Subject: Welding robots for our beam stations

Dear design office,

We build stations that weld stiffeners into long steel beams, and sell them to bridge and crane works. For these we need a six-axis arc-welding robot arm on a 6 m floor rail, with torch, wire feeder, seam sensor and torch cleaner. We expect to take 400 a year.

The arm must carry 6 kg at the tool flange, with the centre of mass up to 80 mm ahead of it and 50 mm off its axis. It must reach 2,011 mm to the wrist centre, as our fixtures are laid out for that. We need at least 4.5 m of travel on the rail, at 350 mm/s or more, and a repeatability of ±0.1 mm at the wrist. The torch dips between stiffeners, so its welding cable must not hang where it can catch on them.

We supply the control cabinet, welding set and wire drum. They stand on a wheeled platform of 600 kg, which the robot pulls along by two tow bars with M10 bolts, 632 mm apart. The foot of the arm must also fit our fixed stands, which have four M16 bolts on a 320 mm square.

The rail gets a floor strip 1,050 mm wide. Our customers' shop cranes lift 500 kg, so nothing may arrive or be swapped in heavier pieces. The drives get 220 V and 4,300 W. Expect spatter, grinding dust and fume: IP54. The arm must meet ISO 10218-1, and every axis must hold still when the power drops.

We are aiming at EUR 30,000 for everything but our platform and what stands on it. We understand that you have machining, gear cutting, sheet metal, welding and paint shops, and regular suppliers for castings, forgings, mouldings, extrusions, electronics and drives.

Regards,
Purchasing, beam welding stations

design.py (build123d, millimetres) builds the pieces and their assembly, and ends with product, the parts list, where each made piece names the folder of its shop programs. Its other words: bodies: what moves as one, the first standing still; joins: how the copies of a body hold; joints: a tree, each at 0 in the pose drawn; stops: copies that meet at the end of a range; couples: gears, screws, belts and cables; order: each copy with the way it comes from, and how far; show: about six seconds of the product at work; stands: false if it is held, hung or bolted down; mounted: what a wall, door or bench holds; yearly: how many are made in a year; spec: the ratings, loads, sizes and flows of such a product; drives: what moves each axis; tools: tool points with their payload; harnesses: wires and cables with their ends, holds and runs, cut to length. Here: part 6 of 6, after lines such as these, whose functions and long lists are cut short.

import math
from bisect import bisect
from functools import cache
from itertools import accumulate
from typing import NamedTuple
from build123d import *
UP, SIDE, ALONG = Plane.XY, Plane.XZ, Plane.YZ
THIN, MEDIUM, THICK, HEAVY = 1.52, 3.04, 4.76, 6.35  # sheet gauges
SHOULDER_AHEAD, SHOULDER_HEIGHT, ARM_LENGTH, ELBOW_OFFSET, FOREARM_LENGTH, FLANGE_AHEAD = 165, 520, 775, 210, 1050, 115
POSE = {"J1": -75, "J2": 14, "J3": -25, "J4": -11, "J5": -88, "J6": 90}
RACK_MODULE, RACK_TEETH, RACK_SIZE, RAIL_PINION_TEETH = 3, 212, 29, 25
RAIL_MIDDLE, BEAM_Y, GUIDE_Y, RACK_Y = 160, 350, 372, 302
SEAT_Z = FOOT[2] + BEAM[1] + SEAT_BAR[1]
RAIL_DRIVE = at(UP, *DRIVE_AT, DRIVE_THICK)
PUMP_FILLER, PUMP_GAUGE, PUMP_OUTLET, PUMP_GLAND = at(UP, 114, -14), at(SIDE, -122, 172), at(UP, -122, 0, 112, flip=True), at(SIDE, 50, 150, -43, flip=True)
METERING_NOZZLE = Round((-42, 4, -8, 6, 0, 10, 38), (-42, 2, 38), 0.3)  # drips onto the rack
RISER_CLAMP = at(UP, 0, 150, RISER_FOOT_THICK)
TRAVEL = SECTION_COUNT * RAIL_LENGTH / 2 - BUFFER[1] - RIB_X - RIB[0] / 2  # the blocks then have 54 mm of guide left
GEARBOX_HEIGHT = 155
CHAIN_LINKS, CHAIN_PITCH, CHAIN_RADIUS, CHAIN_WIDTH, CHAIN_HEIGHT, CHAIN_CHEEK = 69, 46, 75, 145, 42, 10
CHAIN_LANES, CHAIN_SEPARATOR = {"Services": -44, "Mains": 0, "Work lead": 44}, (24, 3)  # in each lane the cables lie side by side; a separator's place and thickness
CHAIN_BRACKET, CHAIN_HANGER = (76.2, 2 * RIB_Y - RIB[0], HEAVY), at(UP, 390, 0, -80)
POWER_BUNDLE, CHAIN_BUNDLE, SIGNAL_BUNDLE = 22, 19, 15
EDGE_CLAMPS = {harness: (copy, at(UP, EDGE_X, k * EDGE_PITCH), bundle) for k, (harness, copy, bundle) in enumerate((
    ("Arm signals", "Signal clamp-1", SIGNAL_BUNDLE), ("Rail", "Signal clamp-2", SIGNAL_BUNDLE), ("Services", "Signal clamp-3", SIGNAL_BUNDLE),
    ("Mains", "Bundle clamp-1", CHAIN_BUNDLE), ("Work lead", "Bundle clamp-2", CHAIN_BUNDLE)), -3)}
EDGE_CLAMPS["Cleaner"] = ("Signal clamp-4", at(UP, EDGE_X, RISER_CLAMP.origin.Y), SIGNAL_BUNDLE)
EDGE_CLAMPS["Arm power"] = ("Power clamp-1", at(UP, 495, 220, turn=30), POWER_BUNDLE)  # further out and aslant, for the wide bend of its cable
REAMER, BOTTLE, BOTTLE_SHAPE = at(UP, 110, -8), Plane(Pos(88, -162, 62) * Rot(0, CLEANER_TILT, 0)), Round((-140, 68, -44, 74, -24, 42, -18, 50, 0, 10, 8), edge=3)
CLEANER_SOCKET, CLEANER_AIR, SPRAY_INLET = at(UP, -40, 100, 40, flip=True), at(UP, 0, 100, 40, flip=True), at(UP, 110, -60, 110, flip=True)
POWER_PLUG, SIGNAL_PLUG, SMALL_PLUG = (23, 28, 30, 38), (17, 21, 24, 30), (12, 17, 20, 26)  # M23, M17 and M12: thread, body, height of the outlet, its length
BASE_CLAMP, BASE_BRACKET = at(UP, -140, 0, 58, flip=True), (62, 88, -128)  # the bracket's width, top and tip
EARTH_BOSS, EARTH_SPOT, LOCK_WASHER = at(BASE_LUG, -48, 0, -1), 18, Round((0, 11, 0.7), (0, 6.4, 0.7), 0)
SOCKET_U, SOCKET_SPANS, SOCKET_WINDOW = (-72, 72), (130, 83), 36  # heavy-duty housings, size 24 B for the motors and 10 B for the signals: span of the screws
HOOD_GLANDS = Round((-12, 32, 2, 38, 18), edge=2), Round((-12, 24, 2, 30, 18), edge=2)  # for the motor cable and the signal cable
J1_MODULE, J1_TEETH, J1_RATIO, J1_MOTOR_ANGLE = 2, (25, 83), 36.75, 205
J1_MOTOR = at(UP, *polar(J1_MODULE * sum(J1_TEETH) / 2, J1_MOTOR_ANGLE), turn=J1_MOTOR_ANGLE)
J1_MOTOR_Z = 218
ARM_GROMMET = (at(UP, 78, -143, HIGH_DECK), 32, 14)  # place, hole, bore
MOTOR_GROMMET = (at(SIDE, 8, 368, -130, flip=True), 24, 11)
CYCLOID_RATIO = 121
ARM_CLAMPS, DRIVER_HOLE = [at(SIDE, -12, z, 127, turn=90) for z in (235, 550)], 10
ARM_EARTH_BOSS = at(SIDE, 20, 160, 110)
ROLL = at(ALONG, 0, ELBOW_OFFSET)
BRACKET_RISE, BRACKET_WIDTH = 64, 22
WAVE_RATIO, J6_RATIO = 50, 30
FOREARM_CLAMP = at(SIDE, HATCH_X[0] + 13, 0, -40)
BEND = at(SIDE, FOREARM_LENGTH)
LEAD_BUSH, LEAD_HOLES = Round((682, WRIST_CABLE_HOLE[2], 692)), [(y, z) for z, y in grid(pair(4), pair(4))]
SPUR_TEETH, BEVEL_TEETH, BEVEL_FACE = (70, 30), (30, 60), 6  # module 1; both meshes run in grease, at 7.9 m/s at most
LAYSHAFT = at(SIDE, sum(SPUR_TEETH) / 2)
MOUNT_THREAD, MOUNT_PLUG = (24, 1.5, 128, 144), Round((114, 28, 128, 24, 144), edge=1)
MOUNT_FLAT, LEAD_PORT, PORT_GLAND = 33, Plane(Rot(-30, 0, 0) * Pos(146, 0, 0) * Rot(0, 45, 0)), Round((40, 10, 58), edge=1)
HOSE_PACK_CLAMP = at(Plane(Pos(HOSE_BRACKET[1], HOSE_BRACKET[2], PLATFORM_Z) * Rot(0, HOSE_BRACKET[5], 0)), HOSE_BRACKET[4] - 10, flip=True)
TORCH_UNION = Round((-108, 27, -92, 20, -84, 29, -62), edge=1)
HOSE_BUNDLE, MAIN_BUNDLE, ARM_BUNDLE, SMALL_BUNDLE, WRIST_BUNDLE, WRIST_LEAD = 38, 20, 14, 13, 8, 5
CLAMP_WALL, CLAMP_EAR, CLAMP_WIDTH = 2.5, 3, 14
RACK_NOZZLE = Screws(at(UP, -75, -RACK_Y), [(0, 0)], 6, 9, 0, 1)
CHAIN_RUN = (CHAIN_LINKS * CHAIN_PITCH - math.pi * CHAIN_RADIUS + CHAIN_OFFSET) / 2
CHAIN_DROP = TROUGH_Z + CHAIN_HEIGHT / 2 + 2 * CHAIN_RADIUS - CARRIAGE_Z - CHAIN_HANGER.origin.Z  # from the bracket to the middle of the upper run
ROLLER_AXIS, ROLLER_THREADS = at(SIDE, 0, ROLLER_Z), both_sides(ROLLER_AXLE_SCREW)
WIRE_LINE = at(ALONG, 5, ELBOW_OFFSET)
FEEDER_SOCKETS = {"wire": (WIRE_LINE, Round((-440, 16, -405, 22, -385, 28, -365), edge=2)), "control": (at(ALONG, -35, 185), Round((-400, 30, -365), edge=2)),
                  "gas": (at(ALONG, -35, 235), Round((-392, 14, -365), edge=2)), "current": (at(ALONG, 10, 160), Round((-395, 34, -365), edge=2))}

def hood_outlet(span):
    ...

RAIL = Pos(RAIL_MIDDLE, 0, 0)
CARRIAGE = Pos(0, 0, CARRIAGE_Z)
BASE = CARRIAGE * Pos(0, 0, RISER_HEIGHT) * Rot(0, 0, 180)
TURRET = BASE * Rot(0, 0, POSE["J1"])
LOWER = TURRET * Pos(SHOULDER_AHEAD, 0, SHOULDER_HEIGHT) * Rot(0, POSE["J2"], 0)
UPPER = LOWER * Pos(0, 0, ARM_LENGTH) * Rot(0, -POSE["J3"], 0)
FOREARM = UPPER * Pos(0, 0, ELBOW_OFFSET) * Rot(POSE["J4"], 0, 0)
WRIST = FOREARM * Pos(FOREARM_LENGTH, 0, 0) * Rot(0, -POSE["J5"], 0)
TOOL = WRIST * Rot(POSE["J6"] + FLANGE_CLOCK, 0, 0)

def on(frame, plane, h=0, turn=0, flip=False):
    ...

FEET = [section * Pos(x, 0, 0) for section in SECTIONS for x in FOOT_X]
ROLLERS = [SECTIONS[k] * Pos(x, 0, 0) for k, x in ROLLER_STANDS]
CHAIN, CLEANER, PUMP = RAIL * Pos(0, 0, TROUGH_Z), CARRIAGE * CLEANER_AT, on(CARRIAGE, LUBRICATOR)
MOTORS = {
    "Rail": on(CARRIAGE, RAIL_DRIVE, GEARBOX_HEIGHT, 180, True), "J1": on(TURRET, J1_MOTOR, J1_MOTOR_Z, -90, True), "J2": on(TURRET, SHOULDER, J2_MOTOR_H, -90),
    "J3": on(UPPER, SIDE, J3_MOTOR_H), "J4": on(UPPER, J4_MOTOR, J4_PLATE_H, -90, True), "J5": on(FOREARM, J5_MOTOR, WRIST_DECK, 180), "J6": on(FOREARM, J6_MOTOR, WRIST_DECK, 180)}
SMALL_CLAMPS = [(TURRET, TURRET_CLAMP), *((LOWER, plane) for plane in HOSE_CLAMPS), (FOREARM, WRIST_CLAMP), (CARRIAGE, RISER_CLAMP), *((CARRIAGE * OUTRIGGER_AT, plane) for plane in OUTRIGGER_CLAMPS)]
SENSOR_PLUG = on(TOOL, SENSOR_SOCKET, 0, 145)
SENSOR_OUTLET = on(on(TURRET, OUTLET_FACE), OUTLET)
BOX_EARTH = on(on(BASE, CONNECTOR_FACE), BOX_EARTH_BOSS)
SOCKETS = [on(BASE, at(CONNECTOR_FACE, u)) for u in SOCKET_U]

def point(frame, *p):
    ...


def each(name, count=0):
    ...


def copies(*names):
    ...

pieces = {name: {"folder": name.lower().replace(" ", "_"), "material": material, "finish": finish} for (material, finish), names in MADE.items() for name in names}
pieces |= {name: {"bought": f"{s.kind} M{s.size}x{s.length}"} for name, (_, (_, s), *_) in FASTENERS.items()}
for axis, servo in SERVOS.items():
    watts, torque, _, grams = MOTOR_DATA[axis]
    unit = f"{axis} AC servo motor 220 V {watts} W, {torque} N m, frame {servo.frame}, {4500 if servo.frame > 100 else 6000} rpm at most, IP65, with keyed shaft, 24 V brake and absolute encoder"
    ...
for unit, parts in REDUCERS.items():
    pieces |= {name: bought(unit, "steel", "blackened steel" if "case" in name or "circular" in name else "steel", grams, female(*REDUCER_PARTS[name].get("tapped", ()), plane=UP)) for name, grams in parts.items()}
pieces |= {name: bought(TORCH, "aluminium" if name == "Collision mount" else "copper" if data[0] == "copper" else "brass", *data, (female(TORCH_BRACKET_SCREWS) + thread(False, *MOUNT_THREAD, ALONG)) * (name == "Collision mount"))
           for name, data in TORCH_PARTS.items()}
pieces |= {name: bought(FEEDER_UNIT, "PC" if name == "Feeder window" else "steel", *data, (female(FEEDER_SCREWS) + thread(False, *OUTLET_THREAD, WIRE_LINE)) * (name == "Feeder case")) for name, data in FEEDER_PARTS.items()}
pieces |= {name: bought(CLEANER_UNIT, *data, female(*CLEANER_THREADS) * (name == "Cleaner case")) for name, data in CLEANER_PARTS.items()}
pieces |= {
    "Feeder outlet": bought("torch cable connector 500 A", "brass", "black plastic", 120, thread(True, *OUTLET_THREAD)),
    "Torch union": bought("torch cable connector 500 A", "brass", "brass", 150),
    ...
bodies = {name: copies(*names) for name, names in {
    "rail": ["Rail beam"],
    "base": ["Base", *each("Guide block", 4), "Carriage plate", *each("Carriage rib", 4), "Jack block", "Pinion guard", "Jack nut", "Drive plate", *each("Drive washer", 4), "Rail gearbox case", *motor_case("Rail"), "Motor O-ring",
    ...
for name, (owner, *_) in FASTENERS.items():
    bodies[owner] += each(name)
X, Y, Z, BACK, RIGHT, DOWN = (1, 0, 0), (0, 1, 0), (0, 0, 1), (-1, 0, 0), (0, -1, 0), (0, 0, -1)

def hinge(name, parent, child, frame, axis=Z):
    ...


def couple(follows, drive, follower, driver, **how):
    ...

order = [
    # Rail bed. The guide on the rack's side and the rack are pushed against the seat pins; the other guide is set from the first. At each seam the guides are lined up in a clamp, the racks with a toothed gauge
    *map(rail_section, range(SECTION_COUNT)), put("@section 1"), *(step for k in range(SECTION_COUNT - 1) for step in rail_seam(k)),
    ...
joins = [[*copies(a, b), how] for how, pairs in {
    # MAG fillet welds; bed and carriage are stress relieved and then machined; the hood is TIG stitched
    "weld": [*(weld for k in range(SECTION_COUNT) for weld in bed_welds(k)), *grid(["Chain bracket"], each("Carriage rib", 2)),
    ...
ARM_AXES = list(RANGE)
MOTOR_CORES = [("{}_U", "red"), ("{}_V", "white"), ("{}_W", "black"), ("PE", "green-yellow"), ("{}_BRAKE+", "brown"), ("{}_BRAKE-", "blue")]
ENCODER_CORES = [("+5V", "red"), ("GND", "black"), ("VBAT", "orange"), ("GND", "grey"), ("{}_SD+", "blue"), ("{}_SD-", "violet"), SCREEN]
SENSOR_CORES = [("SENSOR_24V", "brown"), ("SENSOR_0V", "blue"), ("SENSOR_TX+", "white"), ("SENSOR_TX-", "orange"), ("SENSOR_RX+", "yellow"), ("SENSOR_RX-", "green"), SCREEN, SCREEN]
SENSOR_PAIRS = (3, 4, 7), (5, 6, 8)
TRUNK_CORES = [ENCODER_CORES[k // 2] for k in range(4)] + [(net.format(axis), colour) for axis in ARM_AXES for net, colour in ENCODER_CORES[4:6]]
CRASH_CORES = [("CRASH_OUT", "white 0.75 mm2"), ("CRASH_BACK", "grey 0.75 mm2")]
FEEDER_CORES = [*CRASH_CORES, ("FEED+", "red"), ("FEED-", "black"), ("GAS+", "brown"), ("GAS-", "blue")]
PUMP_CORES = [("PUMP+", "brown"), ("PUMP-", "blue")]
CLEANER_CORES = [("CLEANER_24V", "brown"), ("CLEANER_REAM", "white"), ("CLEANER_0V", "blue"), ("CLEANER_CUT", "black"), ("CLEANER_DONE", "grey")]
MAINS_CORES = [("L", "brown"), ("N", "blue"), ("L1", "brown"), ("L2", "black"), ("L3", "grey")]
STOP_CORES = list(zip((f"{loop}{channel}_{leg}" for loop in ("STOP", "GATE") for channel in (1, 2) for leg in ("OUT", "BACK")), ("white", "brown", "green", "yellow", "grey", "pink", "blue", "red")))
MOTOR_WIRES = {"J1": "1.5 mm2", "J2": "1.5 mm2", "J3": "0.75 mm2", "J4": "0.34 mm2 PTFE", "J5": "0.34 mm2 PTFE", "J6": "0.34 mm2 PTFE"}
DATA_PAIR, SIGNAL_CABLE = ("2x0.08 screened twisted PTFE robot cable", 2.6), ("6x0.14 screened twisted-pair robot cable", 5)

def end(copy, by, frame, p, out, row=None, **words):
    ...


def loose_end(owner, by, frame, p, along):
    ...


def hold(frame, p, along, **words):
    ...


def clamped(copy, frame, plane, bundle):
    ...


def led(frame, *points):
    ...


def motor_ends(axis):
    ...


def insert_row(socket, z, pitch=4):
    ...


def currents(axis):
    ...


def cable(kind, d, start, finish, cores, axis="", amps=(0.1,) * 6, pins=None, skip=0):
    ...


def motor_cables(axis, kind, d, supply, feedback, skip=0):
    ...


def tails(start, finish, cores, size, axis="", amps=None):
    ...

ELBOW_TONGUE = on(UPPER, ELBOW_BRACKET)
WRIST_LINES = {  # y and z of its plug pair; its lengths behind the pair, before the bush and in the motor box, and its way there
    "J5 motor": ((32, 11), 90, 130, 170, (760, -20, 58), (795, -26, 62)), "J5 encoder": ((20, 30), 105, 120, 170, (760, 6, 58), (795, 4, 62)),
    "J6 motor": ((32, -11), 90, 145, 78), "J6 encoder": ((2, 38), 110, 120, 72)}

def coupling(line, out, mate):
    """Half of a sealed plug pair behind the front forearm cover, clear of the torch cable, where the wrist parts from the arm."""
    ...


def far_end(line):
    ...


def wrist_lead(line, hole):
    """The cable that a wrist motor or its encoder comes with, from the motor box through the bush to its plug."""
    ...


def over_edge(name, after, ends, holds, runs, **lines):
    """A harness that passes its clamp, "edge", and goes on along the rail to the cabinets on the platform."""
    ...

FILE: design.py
def through_chain(name, **lines):
    """From the shop's supplies at the chain's fixed end, along its lane and up through the carriage's window."""
    y = CHAIN_LANES[name]
    bend = led(CHAIN, *((CHAIN_RUN + k % 2 * CHAIN_RADIUS, y, CHAIN_HEIGHT / 2 + k * CHAIN_RADIUS) for k in range(3)))
    return over_edge(name, "Cleaner screw-4", {"shop": loose_end("rail", "open", CHAIN, (-260, y, 11), X)},
                     {"fixed end": hold(CHAIN, (-62, y, CHAIN_HEIGHT / 2), X, tie="Energy chain-1"), "moving end": hold(on(CARRIAGE, CHAIN_HANGER), (-40, y, CHAIN_DROP), X, tie="Chain end-1")},
                     [{"via": ["shop", 201, "fixed end"], "cover": "ties"}, {"via": ["fixed end", 3253, *bend, "moving end"], "chain": True},
                      {"via": ["moving end", 390, *led(CARRIAGE, (275, y, -48), (350, y, 26)), "edge"], "cover": "ties"}], **lines)


def arm_cable(name, k, socket, plug, length, kind, cores, amps):
    """From the gland of a hood on the base down to the carriage, and on to the controller."""
    hood = end(socket, f"heavy-duty {len(cores)}", on(SOCKETS[k], hood_outlet(SOCKET_SPANS[k])), (0, 0, HOOD_GLANDS[k].outside[-1]), Z, drawn=plug, keyed="housings of two sizes")
    return over_edge(name, "Connector box screw-4", {"hood": hood}, {}, [["hood", length, "edge"]], cables=[cable(kind, EDGE_CLAMPS[name][2], "platform", "hood", cores, amps=amps)])


POWER_CORES = [*((net.format(axis), colour + " 0.75 mm2" * ("BRAKE" in net)) for axis in ARM_AXES for net, colour in MOTOR_CORES), ("PE", "green-yellow 2.5 mm2")]
arm_harness = {
    "name": "Arm", "after": "Tube rear screw-8",
    "ends": {**{f"{axis} supply": insert_row("Motor socket", 40 - 16 * k, 5) for k, axis in enumerate(ARM_AXES)},
             **{f"{axis} feedback": {"board": "Encoder board-1", "ref": f"J{k + 1}", "keyed": "numbered sleeve"} for k, axis in enumerate(ARM_AXES)},
             **{name: plug for axis in ARM_AXES[:4] for name, plug in motor_ends(axis).items()},
             **{f"{line} coupling": coupling(line, BACK, f"{line} lead.{line} coupling") for line in WRIST_LINES},
             "arm earth": end("Arm earth screw", "ring M6", on(LOWER, ARM_EARTH_BOSS), (0, 0, 0), Y, Z), "earth supply": insert_row("Motor socket", 52),
             "sensor supply": insert_row("Base socket", 20), "sensor outlet": end("Sensor socket", "solder", SENSOR_OUTLET, (0, 0, -10), DOWN, X, pitch=1.6)},
    "holds": {"base": clamped("Base clamp-1", BASE, BASE_CLAMP, MAIN_BUNDLE), "turret": hold(TURRET, (0, 5, 275), Z, tie="Cable bracket-1"),
              "arm low": clamped("Arm clamp-1", LOWER, ARM_CLAMPS[0], ARM_BUNDLE), "arm high": clamped("Arm clamp-2", LOWER, ARM_CLAMPS[1], ARM_BUNDLE),
              "shoulder": hold(on(TURRET, ARM_GROMMET[0]), (0, 0, -4), Z, by="Arm grommet-1"), "J2 bush": hold(on(TURRET, MOTOR_GROMMET[0]), (0, 0, -4), Z, by="Motor grommet-1"),
              "elbow": hold(ELBOW_TONGUE, (160, 0, BRACKET_RISE - ARM_BUNDLE / 2), X, tie="Elbow bracket-1"),
              "web": hold(UPPER, (154, -20, 76), Y), "roll": hold(UPPER, (2, -15.5, ELBOW_OFFSET), X, tie="Cable bracket-2"), "forearm": clamped("Forearm clamp-1", FOREARM, FOREARM_CLAMP, WRIST_BUNDLE)},
    "runs": [*({"via": via, "cover": "sleeve"} for via in (
                 *([f"{axis} supply", 240, "base"] for axis in (*ARM_AXES, "sensor")), *([f"{axis} feedback", 215, "base"] for axis in ARM_AXES),
                 ["turret", 250, *led(TURRET, (5, 35, 335), (-15, 85, 305), (-65, 77, 281)), "J1 motor"], ["turret", 205, *led(TURRET, (-5, 25, 335), (-50, 70, 328)), "J1 encoder"],
                 ["turret", 196, *led(TURRET, (4, 25, 350)), "J2 bush", 175, *led(TURRET, (35, 172, 385), (85, 160, 418)), "J2 motor"], ["J2 bush", 200, *led(TURRET, (40, 195, 392)), "J2 encoder"],
                 ["turret", 495, *led(TURRET, (0, -45, 325), (-30, -125, 305), (-110, -136, 286), (-170, -121, 286), (-220, -125, 286)), "sensor outlet"],
                 ["web", 155, *led(UPPER, (145, 40, 60), (115, 66, 48)), "J3 motor"], ["web", 202, *led(UPPER, (142, 78, 55), (110, 114, 40)), "J3 encoder"],
                 ["web", 130, "J4 motor"], ["web", 145, "J4 encoder"], *(["forearm", length, f"{line} coupling"] for line, (_, length, *_) in WRIST_LINES.items()))),
             ["earth supply", 240, "base"], ["arm low", 135, "arm earth"],
             ["base", 465, *led(BASE, (-70, 0, 20), (5, 0, 25), (8, 0, 110), (0, 0, 220)), "turret"],
             {"via": ["turret", 246, *led(TURRET, (10, -35, 325), (60, -115, 335)), "shoulder"], "cover": "ties"},
             {"via": ["shoulder", 405, *led(LOWER, (-55, -143, 20)), "arm low"], "cover": "braid"}, {"via": ["arm low", 320, "arm high"], "cover": "braid"},
             {"via": ["arm high", 450, *led(LOWER, (0, -142, 750)), "elbow"], "cover": "grey braid"},
             {"via": ["elbow", 228, *led(UPPER, (150, -128, 150), (168, -75, 100)), "web"], "cover": "braid"},
             {"via": ["elbow", 440, *led(UPPER, (150, -118, 160), (150, -72, 128), (90, -62, 118), (10, -64, 132), (-42, -42, 180)), "roll"], "cover": "braid"},
             {"via": ["roll", 425, *led(FOREARM, (110, -12, 0), (200, -12, 0), (300, -10, 6), (360, 14, 14)), "forearm"], "cover": "braid"}],
    "cables": [*(cable(*DATA_PAIR, f"{axis} feedback", far_end(f"{axis} encoder"), ENCODER_CORES, axis, pins=(5, 6, 7)) for axis in ARM_AXES),
               *(cable(*DATA_PAIR, "sensor supply", "sensor outlet", SENSOR_CORES, pins=pins) for pins in SENSOR_PAIRS)],
    "wires": [["PE", "earth supply.1", "arm earth.1", "1.5 mm2 flex green-yellow"], *tails("sensor supply", "sensor outlet", SENSOR_CORES[:2], "0.14 mm2 flex"),
              *(wire for axis, size in MOTOR_WIRES.items() for wire in tails(f"{axis} supply", far_end(f"{axis} motor"), MOTOR_CORES, f"{size} flex 600 V", axis, currents(axis))),
              *(wire for axis in ARM_AXES for wire in tails(f"{axis} feedback", far_end(f"{axis} encoder"), ENCODER_CORES[:4], "0.14 mm2 flex", amps=(0.1,) * 4))],
}
HOSE_PACK = Pos(point(UPPER, -390, -10, 90)) * Rot(0, 0, 180 + POSE["J1"])  # level, behind the feeder; the hoses go on to the welding set and the wire drum
FEEDER_ENDS = {name: end("Feeder case", "fitting" if name in ("wire", "gas") else "mould", on(UPPER, plane), (0, 0, shape.outside[0]), DOWN) for name, (plane, shape) in FEEDER_SOCKETS.items()}
harnesses = [
    arm_harness,
    *map(wrist_lead, WRIST_LINES, LEAD_HOLES),
    {"name": "Earth", "after": "Earth screw-1",
     "ends": {"stud": end("Earth screw", "ring M6", on(BASE, EARTH_BOSS), (0, 0, 0), Y, Z), "socket": {**insert_row("Motor socket", -52), "after": "Board screw-4"},
              "box": end("Box earth screw", "ring M6", BOX_EARTH, (0, 0, 0), RIGHT, Z, after="Board screw-4")},
     "runs": [["stud", 280, "socket"], ["stud", 280, "box"]], "wires": [["PE", f"{name}.1", "stud.1", "2.5 mm2 green-yellow"] for name in ("socket", "box")]},
    {"name": "Grease line", "after": "Rack nozzle-1",
     "ends": {"pump": end("Lubricator", "fitting", on(PUMP, PUMP_OUTLET), (0, 0, 0), Z), "rack": end("Rack nozzle", "fitting", on(CARRIAGE, RACK_NOZZLE.plane), (0, 0, METERING_NOZZLE.outside[-1]), Z)},
     "runs": [{"via": ["pump", 97, "rack"], "cover": "sleeve"}], "cables": [{"kind": "PU hose 6x4", "d": 6, "from": "pump", "to": "rack"}]},
    {"name": "Encoder trunk", "after": "Board screw-4", "ends": {"board": {"board": "Encoder board-1", "ref": "J7"}, "socket": insert_row("Base socket", -12, 2)},
     "runs": [{"via": ["board", 100, "socket"], "cover": "twisted"}], "wires": tails("board", "socket", TRUNK_CORES, "AWG26")},
    {"name": "Spray line", "ends": {"bottle": end("Cleaner bottle", "fitting", on(CLEANER, BOTTLE), (0, 0, 8), Z), "sprayer": end("Cleaner reamer", "fitting", on(CLEANER, SPRAY_INLET), (0, 0, 8), Z)},
     "runs": [{"via": ["bottle", 130, "sprayer"], "cover": "white sleeve"}], "cables": [{"kind": "PU hose 4x2.5", "d": 4, "from": "bottle", "to": "sprayer"}]},
    arm_cable("Arm power", 0, "Motor socket", "Motor plug-1", 342, "37x1.5 screened cable", POWER_CORES, [amps for axis in ARM_AXES for amps in currents(axis)]),
    arm_cable("Arm signals", 1, "Base socket", "Base plug-1", 345, "24x0.5 screened twisted-pair cable", TRUNK_CORES + SENSOR_CORES, [0.3] * len(TRUNK_CORES + SENSOR_CORES)),
    # Mains and work lead are single cores, which are thin enough for the chain's bend
    through_chain("Mains", cables=[*(cable("1x6 robot cable", 6.5, "shop", "platform", MAINS_CORES, amps=[19.5] * 5, pins=[k]) for k in range(1, 6)),
                                   cable("1x10 robot cable", 7.9, "shop", "platform", [*MAINS_CORES, ("PE", "green-yellow")], pins=[6])]),
    through_chain("Work lead", wires=[["WORK", f"shop.{k}", f"platform.{k}", "16 mm2 silicone flex black", 90] for k in range(1, 4)], cables=[{"kind": "PU hose 8x5", "d": 8, "from": "shop", "to": "platform"}]),
    through_chain("Services", cables=[cable("8x0.5 robot cable", 7.6, "shop", "platform", STOP_CORES, amps=[0.02] * len(STOP_CORES)),
                                      *({"kind": kind, "d": d, "from": "shop", "to": "platform"} for kind, d in (("Cat5e robot cable", 6.5), ("PU hose 8x5", 8)))]),
    over_edge("Rail", "Cleaner screw-4", {**motor_ends("Rail"), "pump": end("Lubricator", "lead", on(PUMP, PUMP_GLAND), (0, 0, 14), Z)},
              {"fork": hold(on(CARRIAGE, EDGE_CLAMPS["Rail"][1]), (-150, 0, SIGNAL_BUNDLE / 2 + CLAMP_WALL), BACK)},
              [["edge", 150, "fork"], ["fork", 260, "Rail motor"], ["fork", 305, "Rail encoder"], ["fork", 325, "pump"]],
              cables=[*motor_cables("Rail", "6x1.5 robot cable", 9.5, "platform", "platform", 6), cable("2x0.5 robot cable", 5, "platform", "pump", PUMP_CORES, amps=(0.9, 0.9), skip=13)]),
    # The cleaner's air comes from the filter and regulator on the platform
    over_edge("Cleaner", "Cleaner screw-4",
              {"cleaner": end("Cleaner case", "M12 5", on(CLEANER, CLEANER_SOCKET), (0, 0, 12), Z, X), "air": end("Cleaner case", "fitting", on(CLEANER, CLEANER_AIR), (0, 0, 12), Z)},
              {"split": hold(CLEANER, (5, 62, -135), (-1, 0, 1)),
               **{name: clamped(f"Small clamp-{k + 1}", *SMALL_CLAMPS[k], SMALL_BUNDLE) for k, name in enumerate(("riser", "outrigger tip", "outrigger root"), 4)}},
              [{"via": ["edge", 507, *led(CARRIAGE, (170, RISER_CLAMP.origin.Y, 30)), "riser"], "cover": "ties"},
               ["riser", 360, *led(CARRIAGE, (-125, 130, 42)), "outrigger root", 242, "outrigger tip", 107, "split"], ["split", 150, "cleaner"], ["split", 175, "air"]],
              cables=[cable("5x0.5 robot cable", 6.5, "platform", "cleaner", CLEANER_CORES, amps=(0.4, 0.1, 0.4, 0.1, 0.02)), {"kind": "PU hose 8x5", "d": 8, "from": "platform", "to": "air"}]),
    # The torch lead is a loose pack in a sleeve, so that it takes the bend of J5: five fine-stranded cores share the 350 A (270 A without end, at 60 % duty), round the gas hose and the wire liner
    # The sensor's thin pairs come along the arm in their hose and join the pack under the motor box, so no loop hangs at the wrist
    {"name": "Torch", "after": "Insulator screw-6",
     "ends": {"feeder": end("Torch union", "mould", on(UPPER, WIRE_LINE), (0, 0, TORCH_UNION.outside[-1]), Z), "turret": end("Sensor socket", "M12 8", SENSOR_OUTLET, (0, 0, 16), Z, X),
              "torch": end("Collision mount", "M23 15", TOOL, (MOUNT_PLUG.outside[0], 0, 0), BACK, drawn="Torch plug-1", fitted_in_place=True, amps=100, mm2=10)},
     "holds": {**{name: clamped(f"Small clamp-{k + 1}", *SMALL_CLAMPS[k], SMALL_BUNDLE) for k, name in enumerate(("waist", "arm low", "arm high", "wrist"))},
               "elbow": hold(ELBOW_TONGUE, (160, 0, BRACKET_RISE + THICK + SMALL_BUNDLE / 2), (1, -1.5, 0), tie="Elbow bracket-1"), "join": hold(FOREARM, (735, 0, 0), X, body="forearm")},
     "runs": [*({"via": via, "cover": "blue sleeve"} for via in (["feeder", 801, *led(UPPER, (290, 6, ELBOW_OFFSET)), *led(FOREARM, (690, 0, 0)), "join"],
                                                                ["join", 478, *led(FOREARM, (860, 0, 12), (985, 0, 55)), *led(WRIST, (-10, 0, -4), (26, 0, 0)), "torch"])),
              *({"via": via, "cover": "conduit 10"} for via in (
                  ["turret", 390, *led(TURRET, (-190, -275, 280), (-50, -235, 285)), "waist"], ["waist", 460, *led(LOWER, (-30, -195, 20)), "arm low"], ["arm low", 360, "arm high"],
                  ["arm high", 470, *led(LOWER, (0, -178, 760)), "elbow"], ["elbow", 860, *led(FOREARM, (250, -150, -150), (390, -115, -120), (510, -90, 30), (590, -5, 98), (670, 62, 112)), "wrist"])),
              {"via": ["wrist", 140, "join"], "cover": "sleeve"}],
     "wires": [*(["WELD", f"feeder.{k}", f"torch.{k}", "10 mm2 silicone blue", 54] for k in range(1, 6)),
               *([net, f"feeder.{k}", f"torch.{k}", f"0.25 mm2 flex {colour.split()[0]}", 0.02] for k, (net, colour) in enumerate(CRASH_CORES, 6)),
               *([net, f"turret.{k}", f"torch.{k + 7}", f"0.14 mm2 flex {colour}", 0.3] for k, (net, colour) in enumerate(SENSOR_CORES[:2], 1))],
     "cables": [*({"kind": kind, "d": d, "from": "feeder", "to": "torch"} for kind, d in (("PU hose 5x3", 5), ("PTFE wire liner hose 4.5x2", 4.5))),
                *(cable(*DATA_PAIR, "torch", "turret", SENSOR_CORES, pins=pins, skip=7) for pins in SENSOR_PAIRS)]},
    {"name": "Hose pack", "after": "Pad screw-4",
     "ends": {**{name: FEEDER_ENDS[name] for name in ("control", "gas", "current")}, "welding set": loose_end("elbow", "open", HOSE_PACK, (-330, 10, -505), X)},
     "holds": {"breakout": clamped("Pack clamp-1", UPPER, HOSE_PACK_CLAMP, HOSE_BUNDLE)},
     "runs": [["control", 350, *led(UPPER, (-490, -35, 170), (-470, -20, 135)), "breakout"], ["gas", 390, *led(UPPER, (-500, -35, 215), (-480, -25, 160)), "breakout"],
              ["current", 440, *led(UPPER, (-520, 70, 175), (-565, 50, 150), (-500, -5, 150)), "breakout"],
              {"via": ["breakout", 670, *led(HOSE_PACK, (-55, 0, -340)), "welding set"], "cover": "conduit 29"}],
     "cables": [cable("6x0.75 cable", 8, "welding set", "control", FEEDER_CORES, amps=(0.02, 0.02, 3.5, 3.5, 0.3, 0.3)),
                *({"kind": kind, "d": d, "from": "welding set", "to": name} for name, kind, d in (("gas", "PU hose 8x5", 8), ("current", "welding cable 50 mm2", 14)))]},
    {"name": "Wire conduit", "ends": {"wire": FEEDER_ENDS["wire"], "drum": loose_end("elbow", "open", HOSE_PACK, (-320, 0, 200), X)},
     "runs": [["wire", 375, "drum"]], "cables": [{"kind": "PE hose 12x8", "d": 12, "from": "drum", "to": "wire"}]},
    {"name": "Sensor", "after": "Sensor plug-1",
     "ends": {"coupling": end("Collision mount", "lead", on(TOOL, LEAD_PORT), (0, 0, PORT_GLAND.outside[-1]), Z),
              "sensor": end("Seam sensor", "M12 8", SENSOR_PLUG, (SMALL_PLUG[3], 0, SMALL_PLUG[2]), X, drawn="Sensor plug-1")},
     "runs": [{"via": ["coupling", 70, "sensor"], "cover": "sleeve"}],
     "cables": [cable(*DATA_PAIR, "coupling", "sensor", SENSOR_CORES, pins=pins) for pins in SENSOR_PAIRS], "wires": tails("coupling", "sensor", SENSOR_CORES[:2], "0.14 mm2 flex")},
]

product = {
    "name": "Six-axis hollow-wrist arc welding robot, 6 kg, 2,011 mm, on a 6 m floor rail",
    "yearly": 400,
    "pieces": pieces,
    "bodies": bodies,
    "joins": joins,

    "joints": [
        {"name": "rail", "type": "slide", "on": "rail", "moves": "base", "at": point(RAIL, 0, -GUIDE_Y, SEAT_Z + 15), "axis": X, "range": [-TRAVEL, TRAVEL]},
        hinge("J1", "base", "turret", on(TURRET, UP, 150)), hinge("J2", "turret", "lower arm", LOWER, Y), hinge("J3", "lower arm", "elbow", UPPER, RIGHT),
        hinge("J4", "elbow", "forearm", on(UPPER, ROLL, 260)), hinge("J5", "forearm", "wrist", WRIST, RIGHT), hinge("J6", "wrist", "flange", on(WRIST, ALONG, 100)),
        hinge("rail pinion", "base", None, on(CARRIAGE, RAIL_DRIVE)), hinge("rail rotor", "base", None, on(CARRIAGE, RAIL_DRIVE, GEARBOX_HEIGHT)),
        *(hinge(f"chain roller {k + 1}", "rail", None, on(place, ROLLER_AXIS)) for k, place in enumerate(ROLLERS)),
        hinge("J1 input", "turret", None, on(TURRET, UP, 190)), hinge("J1 rotor", "turret", None, on(TURRET, J1_MOTOR, J1_MOTOR_Z)),
        hinge("J2 rotor", "turret", None, MOTORS["J2"], DOWN), hinge("J3 rotor", "elbow", None, MOTORS["J3"]),
        hinge("J4 input", "elbow", None, on(UPPER, ROLL, 100)), hinge("J4 rotor", "elbow", None, MOTORS["J4"], DOWN),
        hinge("J5 input", "forearm", None, on(FOREARM, BEND, 88)), hinge("J5 rotor", "forearm", None, MOTORS["J5"]),
        hinge("J6 input", "wrist", None, on(WRIST, ALONG, 80)), hinge("J6 pinion shaft", "wrist", None, on(WRIST, LAYSHAFT, 50)),
        hinge("J6 cross shaft", "wrist", None, on(WRIST, SIDE, 50)), hinge("J6 rotor", "forearm", None, MOTORS["J6"]),
    ],
    "stops": [{"joint": "rail", "at": -TRAVEL, "between": ["Carriage rib-3", "Buffer-3"]}, {"joint": "rail", "at": TRAVEL, "between": ["Carriage rib-4", "Buffer-1"]}],
    "couples": [
        couple("rail pinion", "rail", "Rail pinion", "Rack-2", ratio=-360 / (math.pi * RACK_MODULE * RAIL_PINION_TEETH)),  # it rolls on over the butt joints into the outer racks
        couple("rail rotor", "rail pinion", "Rail gearbox sun", "Rail gearbox carrier", ratio=20, unit=True),
        couple("J1 input", "J1", "J1 input sleeve", "J1 carrier", ratio=-J1_RATIO, unit=True),
        couple("J1 rotor", "J1 input", "J1 pinion", "Centre gear", ratio=-J1_TEETH[1] / J1_TEETH[0]),
        couple("J2 rotor", "J2", "J2 input gear", "J2 carrier", ratio=CYCLOID_RATIO, unit=True),
        couple("J3 rotor", "J3", "J3 input gear", "J3 carrier", ratio=-CYCLOID_RATIO, unit=True),
        couple("J4 input", "J4", "J4 wave generator", "J4 flexspline", ratio=-WAVE_RATIO, unit=True),
        couple("J4 rotor", "J4 input", "J4 motor pulley", "J4 pulley", belt="J4 belt-1"),
        couple("J5 input", "J5", "J5 wave generator", "J5 flexspline", ratio=-WAVE_RATIO, unit=True),
        couple("J5 rotor", "J5 input", "Wrist pulley-1", "J5 pulley", belt="J5 belt-1"),
        couple("J6 input", "J6", "J6 wave generator", "J6 flexspline", ratio=-J6_RATIO, unit=True),
        couple("J6 pinion shaft", "J6 input", "Bevel pinion", "Bevel wheel", ratio=-BEVEL_TEETH[1] / BEVEL_TEETH[0]),
        couple("J6 cross shaft", "J6 pinion shaft", "Cross gear", "Lay gear", ratio=-SPUR_TEETH[1] / SPUR_TEETH[0]),
        couple("J6 rotor", "J6 cross shaft", "Wrist pulley-2", "Cross pulley", belt="J6 belt-1"),  # the rotor also turns once for each turn of J5
    ],
    # Rated: motor torque x ratio x efficiency (planetary and rack 0.92, cycloidal 0.8, strain wave 0.7, with the wrist gears 0.65); peak: three times that, or the reducer's limit
    # Top speeds take 2,040 rpm on the rail, 3,250 on J1 to J3, 4,000 on J4 and J5, 5,140 on J6
    "drives": [{"joint": "rail" if axis == "Rail" else axis, "by": copies(f"{axis} stator", f"{axis} rotor"), "rated": rated, "peak": peak, "speed": speed, "brake": True, **({"with": "J5"} if axis == "J6" else {})}
               for axis, rated, peak, speed in (("Rail", 3500, 8000, 400), ("J1", 690, 2000, 160), ("J2", 920, 2700, 160), ("J3", 380, 1000, 160), ("J4", 35, 105, 300), ("J5", 17.9, 44, 300), ("J6", 12.8, 25, 500))],
    "tools": [{"on": "Tool flange-1", "at": point(TOOL, FLANGE_AHEAD, 0, 0), "payload_kg": 6}],
    "harnesses": harnesses,
    "order": order,
    "show": [
        {"move": {"J2": -14, "J3": 22, "J5": 20}, "seconds": 1},
        {"move": {"rail": 600, "J1": -25, "J4": 50, "J5": 135, "J6": 120}, "seconds": 2.5},
        {"move": {"J2": 12, "J3": 14, "J4": 35, "J5": 15, "J6": 60}, "seconds": 1},
        {"move": {"J1": -20, "J2": -2, "J3": -4, "J4": 28, "J5": 25, "J6": 30}, "seconds": 2, "steady": True},
        {"move": {"rail": 0, "J1": 0, "J2": 0, "J3": 0, "J4": 0, "J5": 0, "J6": 0}, "seconds": 2.5},
    ],
    "stands": False,  # held by two M16 floor anchors in each foot; the station's fence guards the arm and the open rack
    "mounted": each("Rail foot", len(FEET)),
    # Watts: the cabinet's supply. IP54 is still to be tested on the drives and plugs; the turret's motor room, which is open and drained, the base and its connector box miss it
    "spec": {"grams": 1097000, "volts": 220, "watts": 4300, "ip": 54, "mates": [["Base-1", "holes 320"]]},
}
